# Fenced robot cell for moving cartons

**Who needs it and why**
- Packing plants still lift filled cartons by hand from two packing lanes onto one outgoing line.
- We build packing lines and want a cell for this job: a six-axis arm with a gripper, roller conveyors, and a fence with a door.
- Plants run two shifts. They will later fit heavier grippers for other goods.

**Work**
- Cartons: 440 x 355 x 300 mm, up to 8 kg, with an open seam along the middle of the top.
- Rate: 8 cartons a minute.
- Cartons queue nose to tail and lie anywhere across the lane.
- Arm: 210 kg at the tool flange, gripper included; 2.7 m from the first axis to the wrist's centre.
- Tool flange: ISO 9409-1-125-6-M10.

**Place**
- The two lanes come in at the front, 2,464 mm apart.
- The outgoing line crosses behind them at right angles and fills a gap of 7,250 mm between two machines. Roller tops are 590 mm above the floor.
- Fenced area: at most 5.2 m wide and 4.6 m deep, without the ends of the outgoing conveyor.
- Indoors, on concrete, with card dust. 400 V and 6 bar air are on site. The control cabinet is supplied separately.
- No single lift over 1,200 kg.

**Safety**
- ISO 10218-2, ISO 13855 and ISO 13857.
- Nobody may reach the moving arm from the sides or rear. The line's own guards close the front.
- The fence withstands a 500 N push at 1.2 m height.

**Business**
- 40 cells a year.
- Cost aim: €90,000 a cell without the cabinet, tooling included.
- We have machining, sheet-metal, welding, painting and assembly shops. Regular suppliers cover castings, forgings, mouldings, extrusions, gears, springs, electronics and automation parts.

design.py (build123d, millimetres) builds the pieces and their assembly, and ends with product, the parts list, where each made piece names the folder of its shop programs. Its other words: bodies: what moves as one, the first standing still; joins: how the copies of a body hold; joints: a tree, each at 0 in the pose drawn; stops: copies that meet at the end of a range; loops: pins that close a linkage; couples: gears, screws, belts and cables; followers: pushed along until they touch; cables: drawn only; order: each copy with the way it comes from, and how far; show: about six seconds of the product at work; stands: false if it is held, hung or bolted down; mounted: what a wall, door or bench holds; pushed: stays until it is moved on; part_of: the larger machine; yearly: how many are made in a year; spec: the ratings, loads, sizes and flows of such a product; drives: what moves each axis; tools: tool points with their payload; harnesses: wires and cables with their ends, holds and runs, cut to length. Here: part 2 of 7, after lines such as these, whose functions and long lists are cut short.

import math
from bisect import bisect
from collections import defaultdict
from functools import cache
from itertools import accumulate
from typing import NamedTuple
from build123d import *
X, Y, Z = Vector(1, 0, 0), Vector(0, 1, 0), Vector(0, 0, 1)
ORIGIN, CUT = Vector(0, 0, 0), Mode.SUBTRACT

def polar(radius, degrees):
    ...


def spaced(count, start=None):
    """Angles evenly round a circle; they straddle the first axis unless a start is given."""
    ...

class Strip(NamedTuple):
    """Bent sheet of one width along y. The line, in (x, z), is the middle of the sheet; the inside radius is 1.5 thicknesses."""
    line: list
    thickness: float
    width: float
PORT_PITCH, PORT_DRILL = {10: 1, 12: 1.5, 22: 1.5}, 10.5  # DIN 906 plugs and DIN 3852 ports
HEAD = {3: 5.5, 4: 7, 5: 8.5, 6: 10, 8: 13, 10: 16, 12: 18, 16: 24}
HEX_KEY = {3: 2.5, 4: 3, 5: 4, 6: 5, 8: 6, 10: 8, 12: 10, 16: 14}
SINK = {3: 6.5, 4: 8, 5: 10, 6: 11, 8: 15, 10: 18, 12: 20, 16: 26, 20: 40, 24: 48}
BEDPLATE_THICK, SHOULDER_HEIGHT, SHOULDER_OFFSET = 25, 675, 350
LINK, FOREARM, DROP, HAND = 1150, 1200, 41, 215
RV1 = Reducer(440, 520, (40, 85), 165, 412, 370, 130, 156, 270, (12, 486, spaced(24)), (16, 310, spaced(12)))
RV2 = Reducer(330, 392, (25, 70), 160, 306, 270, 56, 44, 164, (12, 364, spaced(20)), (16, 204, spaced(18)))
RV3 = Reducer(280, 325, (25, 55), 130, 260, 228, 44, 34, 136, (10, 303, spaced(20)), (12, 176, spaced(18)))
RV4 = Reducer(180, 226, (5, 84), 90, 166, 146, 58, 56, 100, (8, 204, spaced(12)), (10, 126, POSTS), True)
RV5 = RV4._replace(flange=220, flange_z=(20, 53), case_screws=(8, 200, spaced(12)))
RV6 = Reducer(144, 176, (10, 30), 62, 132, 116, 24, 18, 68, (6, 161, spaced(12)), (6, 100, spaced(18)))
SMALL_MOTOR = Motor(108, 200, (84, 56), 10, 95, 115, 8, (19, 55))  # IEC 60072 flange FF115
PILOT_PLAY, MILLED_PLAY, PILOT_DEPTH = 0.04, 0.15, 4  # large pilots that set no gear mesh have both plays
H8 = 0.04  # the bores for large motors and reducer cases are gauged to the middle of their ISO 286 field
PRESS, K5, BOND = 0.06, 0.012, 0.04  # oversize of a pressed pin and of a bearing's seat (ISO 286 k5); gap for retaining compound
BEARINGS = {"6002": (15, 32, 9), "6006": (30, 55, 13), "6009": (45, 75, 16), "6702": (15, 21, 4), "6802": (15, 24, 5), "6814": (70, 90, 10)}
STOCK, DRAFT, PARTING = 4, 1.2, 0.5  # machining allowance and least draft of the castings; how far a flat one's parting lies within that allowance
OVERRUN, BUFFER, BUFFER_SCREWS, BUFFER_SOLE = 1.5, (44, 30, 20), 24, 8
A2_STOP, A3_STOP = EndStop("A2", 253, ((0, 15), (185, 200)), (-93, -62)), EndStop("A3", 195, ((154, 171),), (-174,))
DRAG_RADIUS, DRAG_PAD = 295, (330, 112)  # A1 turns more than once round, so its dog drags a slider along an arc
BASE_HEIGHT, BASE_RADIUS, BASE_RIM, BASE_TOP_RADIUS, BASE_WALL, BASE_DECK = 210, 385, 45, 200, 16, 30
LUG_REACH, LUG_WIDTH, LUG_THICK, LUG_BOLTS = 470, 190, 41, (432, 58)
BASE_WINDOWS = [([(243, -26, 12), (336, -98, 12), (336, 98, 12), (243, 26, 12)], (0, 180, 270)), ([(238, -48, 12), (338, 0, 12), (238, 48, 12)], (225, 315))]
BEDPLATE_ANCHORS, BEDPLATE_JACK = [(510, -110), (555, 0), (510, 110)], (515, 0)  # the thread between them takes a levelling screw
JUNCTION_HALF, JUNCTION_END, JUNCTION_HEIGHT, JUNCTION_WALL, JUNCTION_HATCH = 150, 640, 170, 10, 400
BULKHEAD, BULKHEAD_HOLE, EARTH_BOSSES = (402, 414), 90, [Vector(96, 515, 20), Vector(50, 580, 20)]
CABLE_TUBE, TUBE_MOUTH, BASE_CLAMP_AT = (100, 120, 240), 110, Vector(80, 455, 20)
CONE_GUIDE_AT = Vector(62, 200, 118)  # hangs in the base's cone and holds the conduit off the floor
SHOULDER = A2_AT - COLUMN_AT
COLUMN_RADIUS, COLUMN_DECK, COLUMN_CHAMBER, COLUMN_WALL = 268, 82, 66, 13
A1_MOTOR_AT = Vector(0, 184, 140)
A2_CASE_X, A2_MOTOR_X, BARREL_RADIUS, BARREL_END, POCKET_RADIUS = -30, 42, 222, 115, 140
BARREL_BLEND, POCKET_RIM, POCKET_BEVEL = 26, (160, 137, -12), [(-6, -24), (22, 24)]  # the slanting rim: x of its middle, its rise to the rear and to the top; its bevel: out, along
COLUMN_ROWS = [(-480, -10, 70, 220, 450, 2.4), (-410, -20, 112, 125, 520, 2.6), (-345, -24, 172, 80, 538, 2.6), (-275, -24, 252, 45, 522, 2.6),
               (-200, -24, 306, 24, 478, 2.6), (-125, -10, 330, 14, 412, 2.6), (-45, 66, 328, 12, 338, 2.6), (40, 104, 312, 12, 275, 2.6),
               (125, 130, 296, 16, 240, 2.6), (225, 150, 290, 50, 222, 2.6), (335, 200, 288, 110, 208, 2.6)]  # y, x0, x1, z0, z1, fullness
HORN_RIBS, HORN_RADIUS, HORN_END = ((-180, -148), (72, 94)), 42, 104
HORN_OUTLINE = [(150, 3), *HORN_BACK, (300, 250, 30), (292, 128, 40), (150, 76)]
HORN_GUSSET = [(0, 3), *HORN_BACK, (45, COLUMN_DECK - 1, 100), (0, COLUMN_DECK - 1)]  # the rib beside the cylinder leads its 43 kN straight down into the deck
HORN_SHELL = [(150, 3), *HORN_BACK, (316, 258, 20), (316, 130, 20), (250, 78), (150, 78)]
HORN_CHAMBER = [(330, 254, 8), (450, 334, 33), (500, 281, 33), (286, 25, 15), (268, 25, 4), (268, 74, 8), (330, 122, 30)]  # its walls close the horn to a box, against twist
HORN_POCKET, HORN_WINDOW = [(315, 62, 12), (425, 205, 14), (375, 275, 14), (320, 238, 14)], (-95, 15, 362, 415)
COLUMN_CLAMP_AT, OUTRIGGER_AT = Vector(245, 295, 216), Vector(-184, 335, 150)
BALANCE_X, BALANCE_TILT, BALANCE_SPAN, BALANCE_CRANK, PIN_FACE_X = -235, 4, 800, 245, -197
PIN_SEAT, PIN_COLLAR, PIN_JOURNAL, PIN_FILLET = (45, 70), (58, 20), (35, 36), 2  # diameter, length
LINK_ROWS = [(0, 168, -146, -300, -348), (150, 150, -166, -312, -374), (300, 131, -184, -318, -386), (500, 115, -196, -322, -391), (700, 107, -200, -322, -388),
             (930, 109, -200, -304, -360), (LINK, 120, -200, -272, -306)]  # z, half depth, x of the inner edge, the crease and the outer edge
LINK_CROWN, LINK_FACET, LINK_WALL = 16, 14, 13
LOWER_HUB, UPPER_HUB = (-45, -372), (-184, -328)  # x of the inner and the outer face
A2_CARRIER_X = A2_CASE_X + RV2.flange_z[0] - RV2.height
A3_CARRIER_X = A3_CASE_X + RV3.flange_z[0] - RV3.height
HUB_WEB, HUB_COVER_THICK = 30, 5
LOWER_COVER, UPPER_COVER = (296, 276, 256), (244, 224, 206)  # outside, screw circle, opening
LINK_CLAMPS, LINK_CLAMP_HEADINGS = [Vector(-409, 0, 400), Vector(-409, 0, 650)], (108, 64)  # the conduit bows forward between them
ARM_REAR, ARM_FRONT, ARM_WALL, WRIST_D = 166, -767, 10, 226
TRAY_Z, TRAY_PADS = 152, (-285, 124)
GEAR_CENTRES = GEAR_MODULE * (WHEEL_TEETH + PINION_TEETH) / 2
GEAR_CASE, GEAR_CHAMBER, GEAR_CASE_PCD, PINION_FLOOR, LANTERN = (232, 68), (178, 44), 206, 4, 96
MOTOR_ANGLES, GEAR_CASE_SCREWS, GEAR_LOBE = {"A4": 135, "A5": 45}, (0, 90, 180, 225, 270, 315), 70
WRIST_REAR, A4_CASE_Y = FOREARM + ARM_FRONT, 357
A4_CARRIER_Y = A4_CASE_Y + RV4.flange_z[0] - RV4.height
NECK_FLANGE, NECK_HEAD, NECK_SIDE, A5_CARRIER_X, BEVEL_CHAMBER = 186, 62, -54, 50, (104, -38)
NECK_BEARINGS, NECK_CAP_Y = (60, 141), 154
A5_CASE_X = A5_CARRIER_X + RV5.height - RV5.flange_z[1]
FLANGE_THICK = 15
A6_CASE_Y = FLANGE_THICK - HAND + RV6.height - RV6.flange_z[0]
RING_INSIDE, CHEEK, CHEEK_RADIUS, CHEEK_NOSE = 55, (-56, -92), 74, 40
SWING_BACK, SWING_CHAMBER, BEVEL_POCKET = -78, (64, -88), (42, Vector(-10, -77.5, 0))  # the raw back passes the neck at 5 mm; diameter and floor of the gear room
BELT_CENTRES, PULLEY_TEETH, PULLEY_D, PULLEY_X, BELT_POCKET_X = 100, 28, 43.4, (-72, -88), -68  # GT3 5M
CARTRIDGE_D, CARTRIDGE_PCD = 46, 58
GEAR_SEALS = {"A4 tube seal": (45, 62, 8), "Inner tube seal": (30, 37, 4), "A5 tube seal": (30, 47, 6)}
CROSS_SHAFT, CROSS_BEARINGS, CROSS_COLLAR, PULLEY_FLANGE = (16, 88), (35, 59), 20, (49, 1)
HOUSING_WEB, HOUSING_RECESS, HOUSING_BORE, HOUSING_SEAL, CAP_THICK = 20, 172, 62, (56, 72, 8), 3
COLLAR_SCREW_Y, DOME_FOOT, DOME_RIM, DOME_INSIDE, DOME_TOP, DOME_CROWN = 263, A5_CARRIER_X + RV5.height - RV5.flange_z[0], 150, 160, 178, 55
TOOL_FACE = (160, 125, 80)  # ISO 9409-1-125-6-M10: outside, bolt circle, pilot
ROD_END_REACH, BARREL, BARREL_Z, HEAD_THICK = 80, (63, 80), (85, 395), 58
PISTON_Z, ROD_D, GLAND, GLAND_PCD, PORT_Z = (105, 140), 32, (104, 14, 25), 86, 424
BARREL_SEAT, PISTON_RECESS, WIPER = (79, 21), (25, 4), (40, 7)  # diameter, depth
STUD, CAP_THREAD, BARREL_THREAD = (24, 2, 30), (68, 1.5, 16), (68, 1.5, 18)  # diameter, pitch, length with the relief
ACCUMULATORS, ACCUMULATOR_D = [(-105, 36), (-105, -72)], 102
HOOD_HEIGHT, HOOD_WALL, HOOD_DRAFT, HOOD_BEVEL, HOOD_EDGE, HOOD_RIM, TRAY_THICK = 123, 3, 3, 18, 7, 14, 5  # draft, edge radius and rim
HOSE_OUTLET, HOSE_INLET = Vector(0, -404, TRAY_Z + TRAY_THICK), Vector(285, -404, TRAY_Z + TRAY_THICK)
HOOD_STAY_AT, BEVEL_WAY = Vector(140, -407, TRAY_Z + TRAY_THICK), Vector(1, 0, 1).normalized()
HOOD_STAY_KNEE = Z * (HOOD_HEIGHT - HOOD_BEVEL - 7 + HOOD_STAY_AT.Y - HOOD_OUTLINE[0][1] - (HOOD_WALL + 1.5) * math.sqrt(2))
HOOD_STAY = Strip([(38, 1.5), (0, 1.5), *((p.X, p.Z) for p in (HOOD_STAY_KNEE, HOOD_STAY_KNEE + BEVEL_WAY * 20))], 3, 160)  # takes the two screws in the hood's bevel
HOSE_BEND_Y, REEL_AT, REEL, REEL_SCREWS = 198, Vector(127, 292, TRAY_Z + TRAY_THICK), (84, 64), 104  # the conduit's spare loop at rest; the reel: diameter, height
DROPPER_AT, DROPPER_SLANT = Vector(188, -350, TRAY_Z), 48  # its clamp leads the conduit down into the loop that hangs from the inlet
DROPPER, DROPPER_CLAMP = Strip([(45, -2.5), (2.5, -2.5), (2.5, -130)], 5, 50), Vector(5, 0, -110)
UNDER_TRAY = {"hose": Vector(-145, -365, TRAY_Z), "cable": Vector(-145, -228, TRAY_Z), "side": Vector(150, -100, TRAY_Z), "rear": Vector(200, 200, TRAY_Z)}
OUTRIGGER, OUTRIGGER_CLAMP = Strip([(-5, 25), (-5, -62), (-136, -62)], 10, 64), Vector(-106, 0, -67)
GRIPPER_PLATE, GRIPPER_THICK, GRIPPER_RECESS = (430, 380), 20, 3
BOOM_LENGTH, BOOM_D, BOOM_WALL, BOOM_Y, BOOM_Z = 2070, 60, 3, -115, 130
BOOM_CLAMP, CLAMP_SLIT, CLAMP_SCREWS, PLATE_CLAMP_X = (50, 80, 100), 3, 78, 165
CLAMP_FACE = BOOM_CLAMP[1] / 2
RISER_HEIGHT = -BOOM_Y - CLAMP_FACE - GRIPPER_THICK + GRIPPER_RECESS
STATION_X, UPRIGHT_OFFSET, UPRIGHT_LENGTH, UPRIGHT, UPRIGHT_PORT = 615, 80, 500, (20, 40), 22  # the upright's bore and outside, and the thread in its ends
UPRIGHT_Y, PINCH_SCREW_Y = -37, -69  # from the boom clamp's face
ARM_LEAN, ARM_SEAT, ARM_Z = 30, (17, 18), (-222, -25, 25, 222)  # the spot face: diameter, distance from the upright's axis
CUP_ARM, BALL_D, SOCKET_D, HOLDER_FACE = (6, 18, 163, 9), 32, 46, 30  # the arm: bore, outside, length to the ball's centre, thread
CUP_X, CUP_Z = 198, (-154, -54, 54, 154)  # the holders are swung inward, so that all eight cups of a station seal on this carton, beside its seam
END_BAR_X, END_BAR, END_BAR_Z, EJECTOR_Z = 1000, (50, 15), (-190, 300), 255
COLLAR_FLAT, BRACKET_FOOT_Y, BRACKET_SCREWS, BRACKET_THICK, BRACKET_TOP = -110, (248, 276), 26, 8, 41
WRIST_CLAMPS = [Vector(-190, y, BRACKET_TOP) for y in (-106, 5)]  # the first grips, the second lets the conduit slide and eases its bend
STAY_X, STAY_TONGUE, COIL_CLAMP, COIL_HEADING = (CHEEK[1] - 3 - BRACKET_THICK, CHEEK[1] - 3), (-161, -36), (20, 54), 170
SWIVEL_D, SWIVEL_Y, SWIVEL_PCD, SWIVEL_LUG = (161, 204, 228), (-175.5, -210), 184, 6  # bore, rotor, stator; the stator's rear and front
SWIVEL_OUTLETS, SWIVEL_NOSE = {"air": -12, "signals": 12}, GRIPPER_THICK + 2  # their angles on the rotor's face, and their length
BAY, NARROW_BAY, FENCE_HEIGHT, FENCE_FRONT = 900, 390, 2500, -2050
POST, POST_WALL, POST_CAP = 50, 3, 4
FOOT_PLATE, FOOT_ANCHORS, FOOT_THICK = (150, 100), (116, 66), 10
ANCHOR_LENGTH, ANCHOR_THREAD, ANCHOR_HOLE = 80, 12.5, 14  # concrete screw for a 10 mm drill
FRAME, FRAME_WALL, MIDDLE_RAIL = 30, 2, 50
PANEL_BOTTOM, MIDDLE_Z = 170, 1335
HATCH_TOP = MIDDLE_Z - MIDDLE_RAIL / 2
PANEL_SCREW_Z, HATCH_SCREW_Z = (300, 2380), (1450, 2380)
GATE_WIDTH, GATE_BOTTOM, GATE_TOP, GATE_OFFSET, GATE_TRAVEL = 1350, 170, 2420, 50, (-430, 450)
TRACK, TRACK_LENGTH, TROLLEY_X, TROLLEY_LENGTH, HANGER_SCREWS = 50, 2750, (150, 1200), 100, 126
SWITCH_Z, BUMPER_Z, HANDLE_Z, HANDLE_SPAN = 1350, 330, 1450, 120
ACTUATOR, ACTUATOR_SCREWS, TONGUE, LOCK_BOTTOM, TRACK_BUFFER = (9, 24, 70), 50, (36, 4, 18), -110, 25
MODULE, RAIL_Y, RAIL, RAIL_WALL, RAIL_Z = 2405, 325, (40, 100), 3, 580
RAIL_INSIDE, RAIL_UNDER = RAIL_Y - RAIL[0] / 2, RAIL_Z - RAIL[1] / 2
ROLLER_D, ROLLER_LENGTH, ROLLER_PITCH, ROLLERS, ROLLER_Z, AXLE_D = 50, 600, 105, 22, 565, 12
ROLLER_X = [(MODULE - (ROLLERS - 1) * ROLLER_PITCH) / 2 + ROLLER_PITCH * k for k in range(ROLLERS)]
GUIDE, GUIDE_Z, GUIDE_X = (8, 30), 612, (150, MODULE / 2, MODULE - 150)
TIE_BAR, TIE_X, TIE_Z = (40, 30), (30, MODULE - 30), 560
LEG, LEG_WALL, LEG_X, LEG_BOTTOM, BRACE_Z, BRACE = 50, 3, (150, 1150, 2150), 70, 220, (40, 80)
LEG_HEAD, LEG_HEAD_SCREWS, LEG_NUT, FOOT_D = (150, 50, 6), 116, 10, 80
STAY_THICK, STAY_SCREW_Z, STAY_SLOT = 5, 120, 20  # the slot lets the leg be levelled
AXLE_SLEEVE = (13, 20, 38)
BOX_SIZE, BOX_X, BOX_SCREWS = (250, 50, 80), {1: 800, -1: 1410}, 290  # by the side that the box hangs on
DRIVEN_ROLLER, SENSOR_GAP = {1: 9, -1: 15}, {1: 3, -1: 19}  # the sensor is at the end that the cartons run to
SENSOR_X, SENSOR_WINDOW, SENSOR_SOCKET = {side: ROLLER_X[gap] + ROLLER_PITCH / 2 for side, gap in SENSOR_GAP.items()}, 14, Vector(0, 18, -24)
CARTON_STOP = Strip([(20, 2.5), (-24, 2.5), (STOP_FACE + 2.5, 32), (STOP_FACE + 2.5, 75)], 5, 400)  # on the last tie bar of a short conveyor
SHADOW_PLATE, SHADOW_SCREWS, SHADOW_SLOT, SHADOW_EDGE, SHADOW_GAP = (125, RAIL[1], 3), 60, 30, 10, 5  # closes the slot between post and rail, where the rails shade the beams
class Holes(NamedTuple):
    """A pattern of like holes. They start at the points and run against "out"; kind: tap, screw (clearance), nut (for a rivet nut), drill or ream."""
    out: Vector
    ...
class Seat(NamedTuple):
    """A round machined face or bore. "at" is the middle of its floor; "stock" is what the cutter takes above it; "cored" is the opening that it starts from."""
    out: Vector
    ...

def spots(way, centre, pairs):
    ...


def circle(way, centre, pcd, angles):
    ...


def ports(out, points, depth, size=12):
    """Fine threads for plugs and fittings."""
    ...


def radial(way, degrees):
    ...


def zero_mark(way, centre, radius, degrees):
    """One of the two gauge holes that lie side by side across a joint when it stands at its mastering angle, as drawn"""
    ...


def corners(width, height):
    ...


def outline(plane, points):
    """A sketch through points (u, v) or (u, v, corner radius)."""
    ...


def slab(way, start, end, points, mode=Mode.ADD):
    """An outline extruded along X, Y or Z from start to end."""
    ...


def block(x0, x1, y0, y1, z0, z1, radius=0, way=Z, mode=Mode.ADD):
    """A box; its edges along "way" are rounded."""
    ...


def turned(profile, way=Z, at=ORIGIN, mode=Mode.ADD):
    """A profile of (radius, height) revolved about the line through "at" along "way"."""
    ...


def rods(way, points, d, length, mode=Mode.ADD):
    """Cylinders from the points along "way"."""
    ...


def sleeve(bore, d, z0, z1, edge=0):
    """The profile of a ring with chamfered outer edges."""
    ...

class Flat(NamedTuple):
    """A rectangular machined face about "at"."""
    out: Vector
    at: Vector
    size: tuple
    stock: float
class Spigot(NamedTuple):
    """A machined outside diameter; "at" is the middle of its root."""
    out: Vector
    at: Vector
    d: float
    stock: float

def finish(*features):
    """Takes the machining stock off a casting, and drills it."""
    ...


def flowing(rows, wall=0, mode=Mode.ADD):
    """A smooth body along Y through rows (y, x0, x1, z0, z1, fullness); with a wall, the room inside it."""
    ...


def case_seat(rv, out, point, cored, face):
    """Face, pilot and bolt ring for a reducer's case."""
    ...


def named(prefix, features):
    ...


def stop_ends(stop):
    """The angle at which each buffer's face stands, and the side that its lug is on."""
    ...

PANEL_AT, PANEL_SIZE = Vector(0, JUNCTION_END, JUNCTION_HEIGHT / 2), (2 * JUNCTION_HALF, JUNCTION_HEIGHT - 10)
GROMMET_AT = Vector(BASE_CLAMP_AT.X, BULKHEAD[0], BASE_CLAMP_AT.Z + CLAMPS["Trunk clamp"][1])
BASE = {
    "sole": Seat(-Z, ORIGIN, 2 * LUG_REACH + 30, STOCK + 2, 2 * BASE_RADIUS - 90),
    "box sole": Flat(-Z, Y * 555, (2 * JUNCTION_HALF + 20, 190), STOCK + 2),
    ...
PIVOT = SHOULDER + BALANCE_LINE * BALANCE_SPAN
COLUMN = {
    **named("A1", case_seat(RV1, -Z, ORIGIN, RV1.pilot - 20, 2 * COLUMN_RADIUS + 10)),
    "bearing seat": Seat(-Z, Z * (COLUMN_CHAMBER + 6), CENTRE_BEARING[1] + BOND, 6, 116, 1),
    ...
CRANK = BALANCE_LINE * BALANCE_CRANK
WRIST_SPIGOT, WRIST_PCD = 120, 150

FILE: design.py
NECK = {
    "rear": Seat(Y, Y * (A4_CARRIER_Y + PILOT_DEPTH), NECK_FLANGE + 16, STOCK + 2, 80),
    "pilot": Seat(Y, Y * A4_CARRIER_Y, RV4.carrier + MILLED_PLAY, PILOT_DEPTH, 80, 0.8),
    "spigot room": Seat(Y, Y * (A4_CARRIER_Y - PILOT_DEPTH), BEVEL_CHAMBER[0] + 2, PILOT_DEPTH, 80),
    "collar seat": Spigot(Y, Y * 226, NECK_FLANGE, 52),
    "A4 screws": Holes(Y, circle(Y, Y * A4_CARRIER_Y, *RV4.carrier_screws[1:]), 10, 17),
    "cap face": Seat(Y, Y * NECK_CAP_Y, 82, 2 * STOCK, 40),
    "bearing seat": Seat(Y, Y * NECK_BEARINGS[0], BEARINGS["6006"][1], NECK_CAP_Y - NECK_BEARINGS[0], 40, 0.8),
    "cap screws": Holes(Y, circle(Y, Y * NECK_CAP_Y, 68, spaced(4)), 5, 10),
    "A5 face": Seat(X, X * A5_CARRIER_X, RV5.carrier + 10, STOCK + 2, 86),
    "chamber": Seat(X, X * BEVEL_CHAMBER[1], BEVEL_CHAMBER[0] + MILLED_PLAY, A5_CARRIER_X - BEVEL_CHAMBER[1], 30, 0.8),
    "A5 screws": Holes(X, circle(X, X * A5_CARRIER_X, *RV5.carrier_screws[1:]), 10, 17),
    "side": Seat(-X, X * NECK_SIDE, 2 * NECK_HEAD + 6, STOCK + 2, 30),
    "cartridge seat": Seat(-X, X * (BEVEL_CHAMBER[1] + 1), CARTRIDGE_D, BEVEL_CHAMBER[1] + 1 - NECK_SIDE, 30, 0.8),
    "cartridge screws": Holes(-X, circle(X, X * NECK_SIDE, CARTRIDGE_PCD, spaced(4)), 4, 9),
    **{name: ports(way, [way * (NECK_HEAD + 1) - X * 10], 12, 10) for name, way in (("filler", Z), ("drain", -Z))},
    "A4 zero": zero_mark(Y, Y * COLLAR_SCREW_Y, NECK_FLANGE / 2, 180),
    "A5 zero": zero_mark(X, X * (A5_CARRIER_X - 10), RV5.carrier / 2, 240),
}
LAYSHAFT = Y * -BELT_CENTRES
SWING = {
    "A5 face": Seat(X, X * A5_CASE_X, RV5.flange + 6, STOCK + 8, RV5.pilot - 20),
    "flange flat": Flat(X, Vector(A5_CASE_X, A6_CASE_Y, 0), (50, 40), 2),
    "A5 pilot": Seat(X, X * (RING_INSIDE - 1), RV5.pilot + H8, A5_CASE_X - RING_INSIDE + 1, 120, 1),
    "A5 screws": Holes(X, circle(X, X * A5_CASE_X, *RV5.case_screws[1:]), 8, 18),
    "tooling": Holes(X, circle(X, X * A5_CASE_X, RV5.case_screws[1], (-90, 0, 90)), 9, A5_CASE_X - RING_INSIDE, "drill", through=True),
    "cheek face": Flat(-X, Vector(CHEEK[1], -35, 0), (240, 170), STOCK + 1),
    "pulley pocket": Seat(-X, X * BELT_POCKET_X, 102, BELT_POCKET_X - CHEEK[1], 70),
    "belt pocket": Seat(-X, LAYSHAFT / 2 + X * BELT_POCKET_X, 76, BELT_POCKET_X - CHEEK[1]),
    "layshaft pocket": Seat(-X, LAYSHAFT + Y * 6 + X * BELT_POCKET_X, 68, BELT_POCKET_X - CHEEK[1]),
    "support seat": Seat(-X, X * (CHEEK[0] - 2), BEARINGS["6814"][1] + BOND, CHEEK[0] - 2 - BELT_POCKET_X, 70, 0.5),
    "layshaft seat": Seat(-X, LAYSHAFT + X * -35, BEARINGS["6002"][1], -35 - BELT_POCKET_X, 0, 1),
    "layshaft passage": Seat(-X, LAYSHAFT + X * -24, 28, 11),
    "keeper screws": Holes(-X, spots(X, X * BELT_POCKET_X, [(-62, -8), (-62, 8)]), 4, 7),
    "cover screws": Holes(-X, spots(X, X * CHEEK[1], [(62, 0), (-8, 61), (-8, -61), (-75, 40), (-75, -40)]), 5, 11),
    **named("A6", case_seat(RV6, -Y, Y * A6_CASE_Y, 0, RV6.flange + 14)),
    "chamber": Seat(-Y, Y * SWING_CHAMBER[1], SWING_CHAMBER[0], SWING_CHAMBER[1] - A6_CASE_Y - RV6.flange_z[0] - 1),
    "bevel pocket": Seat(-Y, BEVEL_POCKET[1], BEVEL_POCKET[0], BEVEL_POCKET[1].Y - SWING_CHAMBER[1]),
    **{name: ports(radial(X, s * 41), [Vector(0, -92, s * 45.5)], 28, 10) for name, s in (("filler", 1), ("drain", -1))},
    "A5 zero": zero_mark(X, X * (RING_INSIDE + 12), RV5.flange / 2, 240),
    "A6 zero": zero_mark(Y, Y * (A6_CASE_Y + 8), RV6.flange / 2, 270),
}

GEAR_CASE_BACK = Y * GEAR_CASE[1]
PINION_AT = {axis: circle(Y, ORIGIN, 2 * GEAR_CENTRES, [a])[0] for axis, a in MOTOR_ANGLES.items()}
GEAR_CASE_SIZE = 2 * (PINION_AT["A5"].X + GEAR_LOBE + STOCK + 2), GEAR_CASE[0] / 2 + PINION_AT["A5"].Z + GEAR_LOBE + 2 * (STOCK + 2)
GEAR_CASE_MIDDLE = Z * ((PINION_AT["A5"].Z + GEAR_LOBE - GEAR_CASE[0] / 2) / 2)
GEARBOX = {
    "front": Flat(-Y, GEAR_CASE_MIDDLE, GEAR_CASE_SIZE, STOCK + 2),
    "back": Flat(Y, GEAR_CASE_MIDDLE + GEAR_CASE_BACK, GEAR_CASE_SIZE, STOCK + 2),
    "chamber": Seat(-Y, Y * GEAR_CHAMBER[1] + Y * -1, GEAR_CHAMBER[0], GEAR_CHAMBER[1] - 1),
    "bearing seat": Seat(-Y, Y * (GEAR_CHAMBER[1] + 13), BEARINGS["6006"][1], 14, 0, 0.5),
    "dowels": Holes(-Y, circle(Y, ORIGIN, GEAR_CASE_PCD, (200, 340)), 8, 12, "ream"),
    **{f"{axis} pilot": Seat(Y, p + Y * PINION_FLOOR, SMALL_MOTOR.pilot, GEAR_CASE[1] - PINION_FLOOR, 0, 0.8) for axis, p in PINION_AT.items()},
    "A6 pilot": Seat(Y, GEAR_CASE_BACK - Y * 5, SMALL_MOTOR.pilot, 5, 0, 0.8),
    "seal seat": Seat(Y, Y * (GEAR_CHAMBER[1] + 12), GEAR_SEALS["A5 tube seal"][1], GEAR_CASE[1] - GEAR_CHAMBER[1] - 17, 0, 0.5),
    **{f"{axis} screws": Holes(Y, circle(Y, GEAR_CASE_BACK + p, SMALL_MOTOR.pcd, spaced(4, 0)), 8, 17) for axis, p in {**PINION_AT, "A6": ORIGIN}.items()},
    "screws": Holes(Y, circle(Y, GEAR_CASE_BACK, GEAR_CASE_PCD, GEAR_CASE_SCREWS), 8, GEAR_CASE[1], "screw", 15, True),
}
GEAR_OIL = [ports(radial(Y, a), circle(Y, centre + Y * (GEAR_CHAMBER[1] / 2), d, [a]), 28)  # with the forearm level, the filler sets 0.36 l, up to the meshes; then the drain
            for centre, d, a in ((PINION_AT["A5"], 2 * GEAR_LOBE, -20), (ORIGIN, GEAR_CASE[0], 280))]
SHAFT_END = Holes(Z, [Z * SMALL_MOTOR.shaft[1]], 6, 16)  # DIN 332 D
HOUSING_HOLES = [Holes(-Z, circle(Z, Z * A4_CASE_Y, *RV4.case_screws[1:]), 8, 24),
                 Holes(-Z, circle(Z, Z * (WRIST_REAR - HOUSING_WEB), WRIST_PCD, spaced(12)), 10, HOUSING_WEB, "screw", through=True)]
HOUSING_PORTS = [ports(radial(Z, a), circle(Z, Z * (WRIST_REAR - HOUSING_WEB - 14), WRIST_D, [a]), 28, 10) for a in (60, 240)]
HOUSING_ZERO, FLANGE_ZERO = zero_mark(Z, Z * (A4_CASE_Y + 10), WRIST_D / 2, 180), zero_mark(Z, Z * 5, TOOL_FACE[0] / 2, 270)
COLLAR_WINDOW = Holes(-X, [Vector(-WRIST_D / 2, 0, COLLAR_SCREW_Y)], 8, 21, "drill", through=True)  # over the neck's gauge hole
COLLAR_HOLES = [Holes(way, [way * (WRIST_D / 2) + Z * COLLAR_SCREW_Y], 6, 21, through=True) for way in (Vector(polar(1, a)) for a in spaced(3, 90))]
CAP_HOLES = Holes(Z, circle(Z, Z * CAP_THICK, 68, spaced(4)), 5, CAP_THICK, "screw", through=True)
CARTRIDGE_HOLES = Holes(Z, circle(Z, Z * 70, CARTRIDGE_PCD, spaced(4)), 4, 70 + NECK_SIDE, "screw", 4, True)
CROSS_THREAD = Holes(Z, [Z * CROSS_SHAFT[1]], 4, 9)
DOME_THREADS = Holes(-Z, circle(Z, Z * RV5.flange_z[0], RV5.case_screws[1], spaced(4, 0)), 5, 10)
DOME_HOLES = Holes(Z, circle(Z, Z * (DOME_RIM + 6), RV5.case_screws[1], spaced(4, 0)), 5, DOME_RIM + 6 - DOME_FOOT, "screw", 14, True)
FLANGE_HOLES = [Holes(Z, circle(Z, Z * FLANGE_THICK, *RV6.carrier_screws[1:]), 6, FLANGE_THICK, "screw", 7, True),
                Holes(Z, circle(Z, Z * FLANGE_THICK, TOOL_FACE[1], spaced(6, 0)), 10, FLANGE_THICK + 3, through=True),
                Holes(Z, circle(Z, Z * FLANGE_THICK, TOOL_FACE[1], [90]), 10, FLANGE_THICK + 3, "ream", through=True)]
LANTERN_HOLES = Holes(Z, circle(Z, Z * LANTERN, SMALL_MOTOR.pcd, spaced(4, 0)), 8, LANTERN, "screw", through=True)
HEAD_TOP = Z * (BARREL_Z[1] + HEAD_THICK)
CYLINDER_HEAD = {
    "bore": Seat(Z, Z * BARREL_Z[1], BARREL[0], HEAD_THICK, 0, 1),
    "gland screws": Holes(Z, circle(Z, HEAD_TOP, GLAND_PCD, spaced(6)), 8, 18),
    "barrel seat": Seat(-Z, Z * (BARREL_Z[1] + BARREL_SEAT[1]), *BARREL_SEAT, BARREL[0] - 4, 0.5),
    "ports": Holes(-Z, spots(Z, Z * BARREL_Z[1], ACCUMULATORS), 20, 22, pitch=1.5),
    "gallery": Holes(-X, [Vector(-140, 0, PORT_Z)], PORT_DRILL, 112, "drill"),
    "riser": Holes(Y, [Vector(ACCUMULATORS[0][0], 54, PORT_Z)], PORT_DRILL, 128, "drill"),
    "bleed way": Holes(Y, [Vector(0, 54, PORT_Z)], PORT_DRILL, 24, "drill", through=True),
    "filler": ports(-X, [Vector(-140, 0, PORT_Z)], 14),
    "bleeder": ports(Y, [Vector(0, 54, PORT_Z)], 11),
    "gauge": ports(Y, [Vector(ACCUMULATORS[0][0], 54, PORT_Z)], 14),
    "relief": ports(-Y, [Vector(ACCUMULATORS[0][0], -90, PORT_Z)], 17),
}
GLAND_HOLES = Holes(Z, circle(Z, Z * GLAND[1], GLAND_PCD, spaced(6)), 8, GLAND[1], "screw", through=True)
PIN_SEATS = [(PIN_SEAT[0] + PRESS, -PIN_SEAT[1], -PIN_FILLET), (PIN_JOURNAL[0] - 0.05, PIN_COLLAR[1] + PIN_FILLET, PIN_COLLAR[1] + PIN_JOURNAL[1])]
PIN_HOLES = Holes(Z, [Z * (PIN_COLLAR[1] + PIN_JOURNAL[1])], 16, 28)

CAP_VENT = Holes(-Z, [Vector(0, -27, ROD_END_REACH)], 3, BARREL_Z[0] + CAP_THREAD[2] - ROD_END_REACH, "drill", through=True)
CAP_GRIP = Holes(-Z, circle(Z, Z * ROD_END_REACH, 52, (0, 180)), 6, 8, "drill", pointed=True)  # for a pin spanner
ROD_SHOULDER = BALANCE_SPAN - BALANCE_CRANK - ROD_END_REACH
GLAND_GROOVES, PISTON_GROOVE = [(58, 70, -16, -10.5), (20, 40, -4.3, 2)], (53, 70, 110, 118)  # ISO 3601-2 with a back-up ring; ISO 5597 for rod and piston
BEDPLATE_HOLES = [Holes(Z, spots(Z, Z * BEDPLATE_THICK, [(LUG_BOLTS[0], s * LUG_BOLTS[1]) for s in (-1, 1)]), 24, BEDPLATE_THICK, through=True),
                  Holes(Z, spots(Z, Z * BEDPLATE_THICK, BEDPLATE_ANCHORS), 20, BEDPLATE_THICK, "screw", through=True),
                  Holes(Z, spots(Z, Z * BEDPLATE_THICK, [BEDPLATE_JACK]), 12, BEDPLATE_THICK, through=True)]
PANEL_THICK, LID_THICK, POWER_SOCKET_AT = 5, 3, PANEL_AT + Vector(95, 5, 0)  # upright and to one side, where its hood passes the conveyor's leg
POWER_SCREWS, POWER_WINDOW = (32, 130), (36, 112)
POWER_SOCKET_HOLES = Holes(Y, spots(Y, POWER_SOCKET_AT, corners(*POWER_SCREWS)), 4, PANEL_THICK, through=True)  # heavy-duty housing, size 24 B
PANEL_PORTS = Holes(Y, spots(Y, PANEL_AT + Y * PANEL_THICK, [(-95, 0), (-50, 38), (45, 40)]), 20, PANEL_THICK, through=True, pitch=1.5)  # data, gripper signals, air
EARTH_HOLE = Holes(-Y, [PANEL_AT + Vector(-20, 0, -40)], 5, PANEL_THICK, through=True)
HOOD_HOLES = Holes(Z, spots(Z, Z * (TRAY_Z + TRAY_THICK), [(x, y) for x in (-91.5, 371.5) for y in (-360, -90, 180)]), 4, TRAY_THICK, through=True)
REEL_HOLES = Holes(Z, [REEL_AT + X * (s * REEL_SCREWS / 2) for s in (-1, 1)], 6, TRAY_THICK, through=True)
DROPPER_HOLES = [Holes(-Z, [Vector(31, y, -DROPPER.thickness) for y in (-13, 13)], 6, DROPPER.thickness, "screw", through=True), Holes(X, [DROPPER_CLAMP], 8, DROPPER.thickness, through=True)]
TRAY_DROPPER_HOLES = Holes(-Z, spots(Z, DROPPER_AT, [(p.Y, p.X) for p in DROPPER_HOLES[0].points]), 6, TRAY_THICK, through=True)
STAY_FOOT_HOLES = Holes(Z, [Vector(25, y, HOOD_STAY.thickness) for y in (-55, 55)], 4, HOOD_STAY.thickness, "screw", through=True)
STAY_HEAD_HOLES = Holes(BEVEL_WAY.cross(Y), [HOOD_STAY_KNEE + BEVEL_WAY * 10 + BEVEL_WAY.cross(Y) * (HOOD_STAY.thickness / 2) + Y * y for y in (-68, 68)], 4, HOOD_STAY.thickness, through=True)
BEVEL_HOLES = STAY_HEAD_HOLES._replace(out=STAY_HEAD_HOLES.out.rotate(Axis.Z, 90), points=[HOOD_STAY_AT + p.rotate(Axis.Z, 90) for p in STAY_HEAD_HOLES.points])
BEVEL_CLEARANCE = Holes(BEVEL_HOLES.out, [p + BEVEL_HOLES.out * (HOOD_WALL + 1) for p in BEVEL_HOLES.points], 4, HOOD_WALL + 2, "screw", through=True)
TRAY_STAY_HOLES = Holes(Z, spots(Z, HOOD_STAY_AT, [(p.Y, p.X) for p in STAY_FOOT_HOLES.points]), 4, TRAY_THICK, through=True)
TRAY_HOLES = [HOOD_HOLES, REEL_HOLES, TRAY_STAY_HOLES, TRAY_DROPPER_HOLES, Holes(Z, [HOSE_OUTLET, HOSE_INLET, *(p + Z * TRAY_THICK for p in UNDER_TRAY.values())], 8, TRAY_THICK, through=True)]
OUTRIGGER_HOLES = [Holes(-X, [Vector(-OUTRIGGER.thickness, y, 0) for y in (-16, 16)], 8, OUTRIGGER.thickness, "screw", through=True),
                   Holes(-Z, [OUTRIGGER_CLAMP], 8, OUTRIGGER.thickness, through=True)]
COLLAR_PAD = Flat(-X, Vector(COLLAR_FLAT, 0, COLLAR_SCREW_Y), (56, 56), WRIST_D / 2 + COLLAR_FLAT)
COLLAR_THREADS = Holes(-X, [COLLAR_PAD.at + Y * (s * BRACKET_SCREWS / 2) for s in (-1, 1)], 8, 19, through=True)
BRACKET_HOLES = [Holes(-X, [Vector(COLLAR_FLAT - BRACKET_THICK, COLLAR_SCREW_Y, s * BRACKET_SCREWS / 2) for s in (-1, 0, 1)], 8, BRACKET_THICK, "screw", through=True),  # the gauge passes between the screws
                 Holes(Z, WRIST_CLAMPS, 8, BRACKET_THICK, through=True)]
COVER_SCREWS, STAY_SCREWS = (SWING["cover screws"]._replace(points=[SWING["cover screws"].points[k] for k in chosen]) for chosen in ((0, 2), (1, 3, 4)))
TONGUE_HOLE, COIL_HOLE = (Holes(-X, spots(X, X * STAY_X[0], [p]), size, BRACKET_THICK, through=True) for p, size in ((STAY_TONGUE, 6), (COIL_CLAMP, 8)))
SWIVEL_FACE = Y * (GRIPPER_RECESS - HAND)
SWIVEL_THREADS = Holes(-Y, circle(Y, SWIVEL_FACE, SWIVEL_PCD, spaced(4)), 6, 13)
PLATE_FRONT = Y * (GRIPPER_RECESS - GRIPPER_THICK)
CLAMP_Z = [s * BOOM_Z + t * CLAMP_SCREWS / 2 for s in (-1, 1) for t in (-1, 1)]
GRIPPER = {
    "pilot": Seat(Y, ORIGIN, TOOL_FACE[0] + MILLED_PLAY, GRIPPER_RECESS, 0, 0.5),
    "dowel": Holes(Y, circle(Y, ORIGIN, TOOL_FACE[1], [90]), 10, GRIPPER_THICK - GRIPPER_RECESS, "ream", through=True),
    "screws": Holes(Y, circle(Y, ORIGIN, TOOL_FACE[1], spaced(6, 0)), 10, GRIPPER_THICK - GRIPPER_RECESS, "screw", through=True),
    "clamps": Holes(Y, [Vector(s * PLATE_CLAMP_X, GRIPPER_RECESS, z) for s in (-1, 1) for z in CLAMP_Z], 8, GRIPPER_THICK, through=True),
    "swivel screws": Holes(Y, circle(Y, Y * GRIPPER_RECESS, SWIVEL_PCD, spaced(4)), 6, GRIPPER_THICK, "screw", through=True),
    "swivel outlets": Holes(Y, circle(Y, Y * GRIPPER_RECESS, SWIVEL_PCD, SWIVEL_OUTLETS.values()), 17, GRIPPER_THICK, "drill", through=True),
}
CLAMP_HOLES, RISER_HOLES = (Holes(Y, [Vector(0, top, s * CLAMP_SCREWS / 2) for s in (-1, 1)], 8, depth, "screw", through=True)
                            for top, depth in ((CLAMP_FACE, BOOM_CLAMP[1]), (RISER_HEIGHT, RISER_HEIGHT)))
CLAMP_BORE = Seat(X, X * (-BOOM_CLAMP[0] / 2), BOOM_D, BOOM_CLAMP[0], 0, 0.8)
UPRIGHT_CLAMP = {
    "tube seat": Seat(Z, Vector(0, UPRIGHT_Y, -BOOM_CLAMP[2] / 2), UPRIGHT[1], BOOM_CLAMP[2], 0, 0.8),
    "boom screws": Holes(Y, [Z * (s * CLAMP_SCREWS / 2) for s in (-1, 1)], 8, 18, through=True),
    "pinch hole": Holes(X, [Vector(BOOM_CLAMP[0] / 2, PINCH_SCREW_Y, 0)], 8, BOOM_CLAMP[0] / 2, "screw", through=True),
    "pinch thread": Holes(X, [Vector(-CLAMP_SLIT / 2, PINCH_SCREW_Y, 0)], 8, (BOOM_CLAMP[0] - CLAMP_SLIT) / 2, through=True),
}
ARM_THREADS = ports(X, [Vector(ARM_SEAT[1], 0, z) for z in ARM_Z], 11)
UPRIGHT_ENDS = [ports(Z * s, [Z * (s * UPRIGHT_LENGTH / 2)], 14, UPRIGHT_PORT) for s in (-1, 1)]
BALL_AT = radial(Z, -ARM_LEAN) * (ARM_SEAT[1] + CUP_ARM[2])  # from the upright's axis
HOLDER_REACH = [Vector(CUP_X - UPRIGHT_OFFSET - BALL_AT.X, 0, cup - root) for cup, root in zip(CUP_Z, ARM_Z)]
HOLDERS = {"Long holder": HOLDER_REACH[0].length, "Short holder": HOLDER_REACH[1].length}
END_BAR_HOLES = [Holes(-Y, [Z * z for z in CLAMP_Z], 8, END_BAR[1], through=True), Holes(-Y, [Z * (EJECTOR_Z + s * 25) for s in (-1, 1)], 6, END_BAR[1], through=True)]

# Holes of the fence and the conveyors
POST_HOLES = [Holes(way, [way * (POST / 2) + Z * z for z in sorted({*PANEL_SCREW_Z, *HATCH_SCREW_Z})], 6, POST_WALL, "nut", through=True) for way in (X, -X, -Y)]
TRACK_HOLES, SWITCH_HOLES, BUMPER_HOLES, SHOE_HOLES = (Holes(Y, [Vector(0, POST / 2, z) for z in heights], 6, POST_WALL, "nut", through=True) for heights in (
    [FENCE_HEIGHT - TRACK / 2], [SWITCH_Z - 35, SWITCH_Z + 35], [BUMPER_Z - 15, BUMPER_Z + 15], [GATE_BOTTOM - 45, GATE_BOTTOM - 20]))
CURTAIN_HOLES, SHADOW_HOLES = (Holes(-Y, [Vector(0, -POST / 2, z) for z in heights], 6, POST_WALL, "nut", through=True) for heights in (
    [PANEL_SCREW_Z[0], HATCH_SCREW_Z[0]], [RAIL_Z + s * SHADOW_SCREWS / 2 for s in (-1, 1)]))
FOOT_PLATE_HOLES = Holes(Z, spots(Z, Z * FOOT_THICK, corners(*FOOT_ANCHORS)), ANCHOR_HOLE, FOOT_THICK, "drill", through=True)

STILE_HOLES, HATCH_STILE_HOLES, GATE_STILE_HOLES = (  # the screw clamps one wall; its head and key pass through the other
    [Holes(out, [out * (FRAME / 2) + Z * (z - low) for z in heights], size, FRAME_WALL, kind, through=True) for out, size, kind in ((way, 6, "screw"), (-way, SINK[6], "drill"))]
    for way, low, heights in ((-X, PANEL_BOTTOM, PANEL_SCREW_Z), (-X, HATCH_TOP, HATCH_SCREW_Z), (Y, GATE_BOTTOM, [HANDLE_Z + s * HANDLE_SPAN / 2 for s in (-1, 1)])))
ACTUATOR_HOLES = Holes(-X, [Vector(-FRAME / 2, 0, SWITCH_Z - GATE_BOTTOM + s * ACTUATOR_SCREWS / 2) for s in (-1, 1)], 4, FRAME_WALL, "nut", through=True)
HANDLE_HOLES = Holes(-Y, [Z * (s * HANDLE_SPAN / 2) for s in (-1, 1)], 6, 14)
HANGER_HOLES = Holes(Z, [Vector(x - FRAME + s * HANGER_SCREWS / 2, 0, FRAME / 2) for x in TROLLEY_X for s in (-1, 1)], 6, POST_WALL, "nut", through=True)
GUIDE_HOLES = Holes(Y, [Vector(x, GUIDE[0] / 2, 0) for x in GUIDE_X], 5, GUIDE[0], "screw", 5.5, True)
GUIDE_WINDOWS = Holes(Y, [Vector(x, GUIDE[0] / 2, 0) for x in SENSOR_X.values()], SENSOR_WINDOW, GUIDE[0], "drill", through=True)
TIE_HOLES = [Holes(Y * s, [Y * (s * RAIL_INSIDE)], 8, 24) for s in (1, -1)]
CARTON_STOP_HOLES = Holes(Z, [Vector(0, y, CARTON_STOP.thickness) for y in (-150, 150)], 8, CARTON_STOP.thickness, "screw", through=True)
TIE_STOP_HOLES = Holes(Z, [Vector(0, p.Y, TIE_BAR[1] / 2) for p in CARTON_STOP_HOLES.points], 8, 17)
LEG_HEAD_HOLES = Holes(Z, [Vector(s * LEG_HEAD_SCREWS / 2, 0, LEG_HEAD[2]) for s in (-1, 1)], 6, LEG_HEAD[2], "screw", through=True)
LEG_NUT_HOLES = Holes(Z, [Z * LEG_NUT], 16, LEG_NUT, through=True)
STAY = Strip([*((-(LEG + STAY_THICK) / 2, z) for z in (150, 70)), *((x, STAY_THICK / 2) for x in (-75, -130))], STAY_THICK, 40)
STAY_HOLES = [Holes(-X, [Vector(-LEG / 2 - STAY_THICK, 0, STAY_SCREW_Z)], 6, STAY_THICK, "screw", through=True), Holes(Z, [Vector(-110, 0, STAY_THICK)], ANCHOR_HOLE, STAY_THICK, "drill", through=True)]
LEG_HOLES = Holes(-X, [Vector(-LEG / 2, 0, STAY_SCREW_Z - LEG_BOTTOM)], 6, LEG_WALL, "nut", through=True)


def rail_holes(side):
    """The holes of the left (1) or right (-1) conveyor rail, by their use."""
    inward, half = Y * -side, RAIL[0] / 2
    inner = lambda xs, z: [Vector(x, -side * half, z - RAIL_Z) for x in xs]
    under = lambda xs, span: [Vector(x + s * span / 2, 0, -RAIL[1] / 2) for x in xs for s in (-1, 1)]
    driven, sensor = ROLLER_X[DRIVEN_ROLLER[side]], SENSOR_X[side]
    return {"axles": Holes(inward, inner(ROLLER_X, ROLLER_Z), AXLE_D, RAIL_WALL, "drill", through=True),
            "sleeve": Holes(-inward, [p - inward * RAIL[0] for p in inner([driven], ROLLER_Z)], AXLE_SLEEVE[1] + 0.5, RAIL_WALL, "drill", through=True),
            "beam": Holes(inward, inner([sensor], GUIDE_Z), SENSOR_WINDOW, RAIL[0], "drill", through=True),
            "guide": Holes(inward, inner(GUIDE_X, GUIDE_Z), 5, RAIL_WALL, "nut", through=True),
            "sensor": Holes(-inward, [p - inward * RAIL[0] for p in inner([sensor - 16, sensor + 16], GUIDE_Z)], 4, RAIL_WALL, "nut", through=True),
            "ties": Holes(inward, inner(TIE_X, TIE_Z), 8, RAIL_WALL, "screw", through=True),
            "tie access": Holes(-inward, [p - inward * RAIL[0] for p in inner(TIE_X, TIE_Z)], SINK[8], RAIL_WALL, "drill", through=True),
            "legs": Holes(-Z, under(LEG_X, LEG_HEAD_SCREWS), 6, RAIL_WALL, "nut", through=True),
            "box": Holes(-Z, under([BOX_X[side]], BOX_SCREWS), 6, RAIL_WALL, "nut", through=True)}


# ---------------------------------------------------------------- Standard parts


@cache
def make_screw(size, length):
    """ISO 4762 socket cap screw."""
    head, tip = HEAD[size] / 2, min(0.12 * size, 0.6)
    with BuildPart() as screw:
        turned([(0, -length), (size / 2 - tip, -length), (size / 2, tip - length), (size / 2, 0), (head, 0), (head, 0.9 * size), (head - 0.09 * size, size), (0, size)])
        slab(Z, 0.45 * size, size, hexagon(HEX_KEY[size]), CUT)
    return screw.part


def hexagon(flats):
    return [polar(flats / math.sqrt(3), a) for a in spaced(6, 0)]


# ---------------------------------------------------------------- Castings: the skin is the pattern, the room is the core


def draft_over(height):
    return height * math.tan(math.radians(DRAFT))


def poured(skin, room, features):
    add(skin)
    add(room, mode=CUT)
    finish(*features.values())


def rotated(points, degrees):
    return [(*tuple(Vector(p[:2]).rotate(Axis.Z, degrees))[:2], *p[2:]) for p in points]


def stop_span(stop):
    """Inner and outer radius, and the x from and to which the buffers reach."""
    return stop.radius - BUFFER[0] / 2, stop.radius + BUFFER[0] / 2, min(stop.pads) - BUFFER[1] / 2, max(stop.pads) + BUFFER[1] / 2


def dog_outline(stop, dog, inner):
    outer = stop_span(stop)[1]
    return [polar(inner, dog[0]), (*polar(outer, dog[0]), 4), (*polar(outer, dog[1]), 4), polar(inner, dog[1])]


def lug_outlines(stop, centre, inner, thick):
    outer, face = stop_span(stop)[1], BUFFER[2]
    lugs = [rotated([(inner, side * face), (outer, side * face), (outer - 10, side * (face + thick), 10), (inner, side * (face + thick))], a) for a, side in stop_ends(stop)]
    return [[(centre.Y + y, centre.Z + z, *radius) for y, z, *radius in lug] for lug in lugs]


@cache
def base_skin():
    top = BASE_HEIGHT + PILOT_DEPTH + STOCK
    with BuildPart() as skin:
        turned([(0, -STOCK), (BASE_RADIUS, -STOCK), (BASE_RADIUS - 3, BASE_RIM, 12), (BASE_TOP_RADIUS + 2, BASE_HEIGHT - 18, 20), (BASE_TOP_RADIUS, top), (0, top)])
        for a in spaced(4):
            lug = [(300, -LUG_WIDTH / 2 - 50), (LUG_REACH, -LUG_WIDTH / 2, 30), (LUG_REACH, LUG_WIDTH / 2, 30), (300, LUG_WIDTH / 2 + 50)]
            extrude(outline(Plane.XY.offset(-STOCK), rotated(lug, a)), LUG_THICK + STOCK + 2, taper=3)
        pad, raised, end = DRAG_PAD[1] / 2, JUNCTION_HEIGHT + STOCK, JUNCTION_END + STOCK
        for span, height, radius in (((150, end), JUNCTION_HEIGHT - 8, 12), ((JUNCTION_HATCH, end), raised, 0), ((DRAG_RADIUS - pad, DRAG_RADIUS + pad), raised, 0)):
            foot, head = (JUNCTION_HALF + 0.02 * (JUNCTION_HEIGHT - z) for z in (-STOCK, height))
            slab(Y, *span, [(-foot, -STOCK), (foot, -STOCK), (head, height, radius), (-head, height, radius)])
    return skin.part


@cache
def base_windows():
    with BuildPart() as windows:
        for shape, angles in BASE_WINDOWS:
            for a in angles:
                extrude(outline(Plane.XY.offset(30), rotated(shape, a)), 150, dir=Z, taper=1.5)
    return windows.solids()


@cache
def base_room():
    """, but for the windows."""
    ceiling, inside, rim = BASE_HEIGHT - BASE_DECK - STOCK, JUNCTION_HALF - JUNCTION_WALL, JUNCTION_HALF - 22
    with BuildPart() as room:
        turned([(0, -40), (BASE_RADIUS - 40, -40), (BASE_RADIUS - 42, BASE_RIM + 8, 15), (BASE_TOP_RADIUS - BASE_WALL + 6, ceiling, 10), (137, ceiling), (132, ceiling + 10), (74, ceiling + 10), (72, ceiling + 5), (TUBE_MOUTH / 2, ceiling + 5), (TUBE_MOUTH / 2, BASE_HEIGHT + 50), (0, BASE_HEIGHT + 50)])
        add(base_windows())
        block(-inside, inside, 100, JUNCTION_END - 20, JUNCTION_WALL, JUNCTION_HEIGHT - 20, 8, Y)
        block(-rim, rim, JUNCTION_HATCH, JUNCTION_END + 40, 25, JUNCTION_HEIGHT - 25, 10, Y)
        block(-rim, rim, JUNCTION_HATCH + 14, JUNCTION_END - 24, 100, JUNCTION_HEIGHT + 40, 10)
        rods(-Z, [p + Z * STOCK for p in BASE["board screws"].points], 16, 20, CUT)
        rods(-Z, [p + Z * STOCK for p in BASE["clamp"].points], 38, 20, CUT)
        rods(-Z, [p + Z * STOCK for p in EARTH_BOSSES], 22, 20, CUT)
        turned([(0, -STOCK), (17, -STOCK), (20, 60), (0, 60)], Z, CONE_GUIDE_AT, CUT)
        block(-JUNCTION_HALF, JUNCTION_HALF, *BULKHEAD, 0, JUNCTION_HEIGHT, mode=CUT)  # shuts the junction box off from the open cone
        rods(Y, [GROMMET_AT - Y], BULKHEAD_HOLE, BULKHEAD[1] - BULKHEAD[0] + 2)
    return room.part


def make_base_frame():
    with BuildPart() as base:
        poured(base_skin(), base_room(), BASE)
    return base.part


@cache
def column_skin():
    face = A2_CASE_X - STOCK
    with BuildPart() as skin:
        flowing(COLUMN_ROWS)
        turned([(0, -STOCK), (COLUMN_RADIUS, -STOCK), (COLUMN_RADIUS - 3, COLUMN_DECK, 25), (0, COLUMN_DECK)])
        turned([(0, face), (BARREL_RADIUS, face), (BARREL_RADIUS - 2, 42), (BARREL_RADIUS - 16, BARREL_END, BARREL_BLEND), (0, BARREL_END)], X, SHOULDER)
        turned([(0, 12), (70, 12), (122, 100, 15), (122, A1_MOTOR_AT.Z + STOCK), (0, A1_MOTOR_AT.Z + STOCK)], Z, Y * A1_MOTOR_AT.Y)
        turned([(0, 70), (88, 70), (86, COLUMN_DECK + 8, 4), (0, COLUMN_DECK + 8)])
        for span, rib in zip(HORN_RIBS, (HORN_GUSSET, HORN_OUTLINE)):
            slab(X, *span, rib)
        slab(X, HORN_RIBS[0][1], HORN_RIBS[1][0], HORN_SHELL)
        slab(X, HORN_RIBS[0][1], HORN_RIBS[1][0], HORN_CHAMBER, CUT)
        block(*HORN_WINDOW, 240, 360, 18, mode=CUT)
        slab(X, HORN_RIBS[1][1] - 8, HORN_RIBS[1][1], HORN_POCKET, CUT)
        turned([(0, PIN_FACE_X - STOCK), (HORN_RADIUS - 2, PIN_FACE_X - STOCK, 6), (HORN_RADIUS, -165), (HORN_RADIUS, -112), (0, -112)], X, PIVOT)
        turned([(0, 80), (HORN_RADIUS - 4, 80), (HORN_RADIUS - 6, HORN_END, 5), (22, HORN_END, 4), (20, 92), (0, 92)], X, PIVOT)
        inner, _, tip, _ = stop_span(A2_STOP)
        for span, radius in (((tip, face), inner), ((face, 26), BARREL_RADIUS - 24)):  # one lug between barrel and deck carries all the buffers
            rear, front = lug_outlines(A2_STOP, SHOULDER, radius, 0)
            slab(X, *span, [*front[:2], (front[1][0] + 12, COLUMN_CHAMBER + 4), (rear[1][0] - 12, COLUMN_CHAMBER + 4), *rear[1::-1]])
        rods(X, [OUTRIGGER_AT - X * STOCK], 66, 20)
        rods(-Z, [COLUMN_CLAMP_AT + Z * STOCK], 44, 30)
    return skin.part


def pocket_bevel():
    """The bevel round the mouth of the motor's pocket, where it leaves the curved flank."""
    middle, rear, top = POCKET_RIM
    with BuildPart() as bevel:
        for out, along in POCKET_BEVEL:
            r = POCKET_RADIUS + out
            with BuildSketch(Plane(origin=SHOULDER + X * (middle + along), x_dir=(0, -top, rear), z_dir=(r, -rear, -top))):
                Ellipse(r, math.hypot(r, rear, top))
        loft(ruled=True)
        split(bisect_by=Plane.YZ.offset(BARREL_END))
    return bevel.part


@cache
def column_room():
    bevel = pocket_bevel()
    with BuildPart() as room:
        flowing(COLUMN_ROWS, COLUMN_WALL)
        rods(-Z, [COLUMN_CLAMP_AT], 40, 26, CUT)
        turned(sleeve(250, 2 * BARREL_RADIUS - 54, 10, BARREL_END - COLUMN_WALL, 9), X, SHOULDER)
        rods(X, [SHOULDER - X * 50], 2 * (POCKET_RADIUS + COLUMN_WALL), 400, CUT)
        rods(X, [SHOULDER - X * 50], 2 * BARREL_RADIUS - 20, 62, CUT)
        turned([(0, 10), (POCKET_RADIUS + 44, 10), (POCKET_RADIUS + 10, 34), (0, 34)], X, SHOULDER, CUT)  # the haunch through which the flange feeds the motor's seat
        rods(Z, [Z * -10], 2 * COLUMN_RADIUS - 16, COLUMN_DECK + 10, CUT)
        block(A2_MOTOR_X + 101, A2_MOTOR_X + 181, SHOULDER.Y + 10, SHOULDER.Y + 190, SHOULDER.Z - 150, SHOULDER.Z - 80, 15, Y)  # the motor's cables leave here
        block(A2_MOTOR_X + 14, 98, SHOULDER.Y - 60, SHOULDER.Y + 10, SHOULDER.Z, SHOULDER.Z + 170, 15)
        rods(Y, [Vector(238, 180, 152)], 44, 200)
        turned([(0, -80), (RV2.pilot / 2 - STOCK, -80), (RV2.pilot / 2 - STOCK, 2, 4), (130, 2), (128, A2_MOTOR_X - 22, 4), (85, A2_MOTOR_X - 22), (85, A2_MOTOR_X + STOCK), (POCKET_RADIUS - 2, A2_MOTOR_X + STOCK, 6),
                (POCKET_RADIUS + 2, 380), (0, 380)], X, SHOULDER)
        add(bevel)
        turned([(0, -50), (RV1.pilot / 2 - STOCK, -50), (RV1.pilot / 2 - STOCK, COLUMN_CHAMBER, 4), (63, COLUMN_CHAMBER), (63, 190), (0, 190)])
        turned([(0, 40), (30, 40), (30, 72), (85, 118), (85, 190), (0, 190)], Z, Y * A1_MOTOR_AT.Y)
    return room.part


def make_rotating_column():
    with BuildPart() as column:
        poured(column_skin(), column_room(), COLUMN)
    return column.part


def link_shank(wall=0):
    """Flat front and back, each with a facet, between two crowned flanks."""
    sections = []
    for z, half, inner, crease, outer in LINK_ROWS:
        half, inner, outer = half - wall, inner - wall, outer + wall
        with BuildSketch(Plane.XY.offset(z)) as cut:
            with BuildLine():
                ThreePointArc((inner, -half), (inner + LINK_CROWN, 0), (inner, half))
                Polyline((inner, half), (crease, half), (outer, half - LINK_FACET))
                ThreePointArc((outer, half - LINK_FACET), (outer - LINK_CROWN, 0), (outer, LINK_FACET - half))
                Polyline((outer, LINK_FACET - half), (crease, -half), (inner, -half))
            make_face()
        sections.append(cut.sketch.face())
    loft(sections)


@cache
def link_skin():
    with BuildPart() as skin:
        link_shank()
        inner, outer = LOWER_HUB[0] + STOCK, LOWER_HUB[1] - STOCK
        turned([(0, inner), (224, inner), (224, -108, 8), (198, -128, 15), (176, -345, 30), (152, outer), (0, outer)], X)
        inner, outer = UPPER_HUB[0] + STOCK, UPPER_HUB[1] - STOCK
        turned([(0, inner), (166, inner), (163, -250, 40), (143, -312, 25), (127, outer), (0, outer)], X, Z * LINK)
        slab(X, -185, -143, rotated([(150, -66), (BALANCE_CRANK, -36), (BALANCE_CRANK, 36), (150, 66)], -BALANCE_TILT))
        turned(sleeve(0, 80, PIN_FACE_X - STOCK, PIN_FACE_X + PIN_SEAT[1] + 6, 3), X, CRANK)
        for dog in A2_STOP.dogs:
            slab(X, *stop_span(A2_STOP)[2:], dog_outline(A2_STOP, dog, 210))
        inner, _, _, tip = stop_span(A3_STOP)
        for lug in lug_outlines(A3_STOP, Z * LINK, inner, 40):
            slab(X, -205, tip, lug)
        rods(X, [p - X * STOCK for p in LINK_CLAMPS], 44, 20)
    return skin.part


@cache
def link_room():
    with BuildPart() as room:
        link_shank(LINK_WALL)
        for rv, centre, carrier, hub, cover, wide in ((RV2, ORIGIN, A2_CARRIER_X, LOWER_HUB, LOWER_COVER, 176), (RV3, Z * LINK, A3_CARRIER_X, UPPER_HUB, UPPER_COVER, 141)):
            web, lip = carrier - HUB_WEB, hub[1] + 22
            turned([(0, web + 6), (wide, web + 6, 10), (wide - 12, lip + 8, 10), (cover[2] / 2, lip), (0, lip)], X, centre)
            rods(X, [centre + X * (carrier - 14)], rv.pilot + 34, 120, CUT)
            rods(X, [centre + X * (web + 6)], rv.carrier, 60, CUT)
            turned(sleeve(rv.carrier_screws[1] - 34, rv.carrier_screws[1] + 34, web - STOCK, carrier), X, centre, CUT)
            rods(-X, [centre + X * lip], cover[0] + 24, 70, CUT)
            rods(-X, [centre + X * (lip + 5)], cover[2], 80)
            turned(sleeve(0, rv.carrier_screws[1] - 50, carrier - 6, carrier + 12, 3), X, centre)
        block(-310, -170, 122, 200, -40, 40, 12, X, CUT)  # the rib through which the riser feeds the web
        turned([(0, 0), (202, 0), (202, -96, 4), (170, -96, 4), (170, A2_CARRIER_X + PILOT_DEPTH, 3), (0, A2_CARRIER_X + PILOT_DEPTH)], X)
        rods(X, [CRANK + X * (PIN_FACE_X - 20)], PIN_SEAT[0] - 2 * STOCK, PIN_SEAT[1] + 30)
        turned([(0, -130), (144, -130), (144, A3_CARRIER_X + PILOT_DEPTH, 3), (0, A3_CARRIER_X + PILOT_DEPTH)], X, Z * LINK)
    return room.part
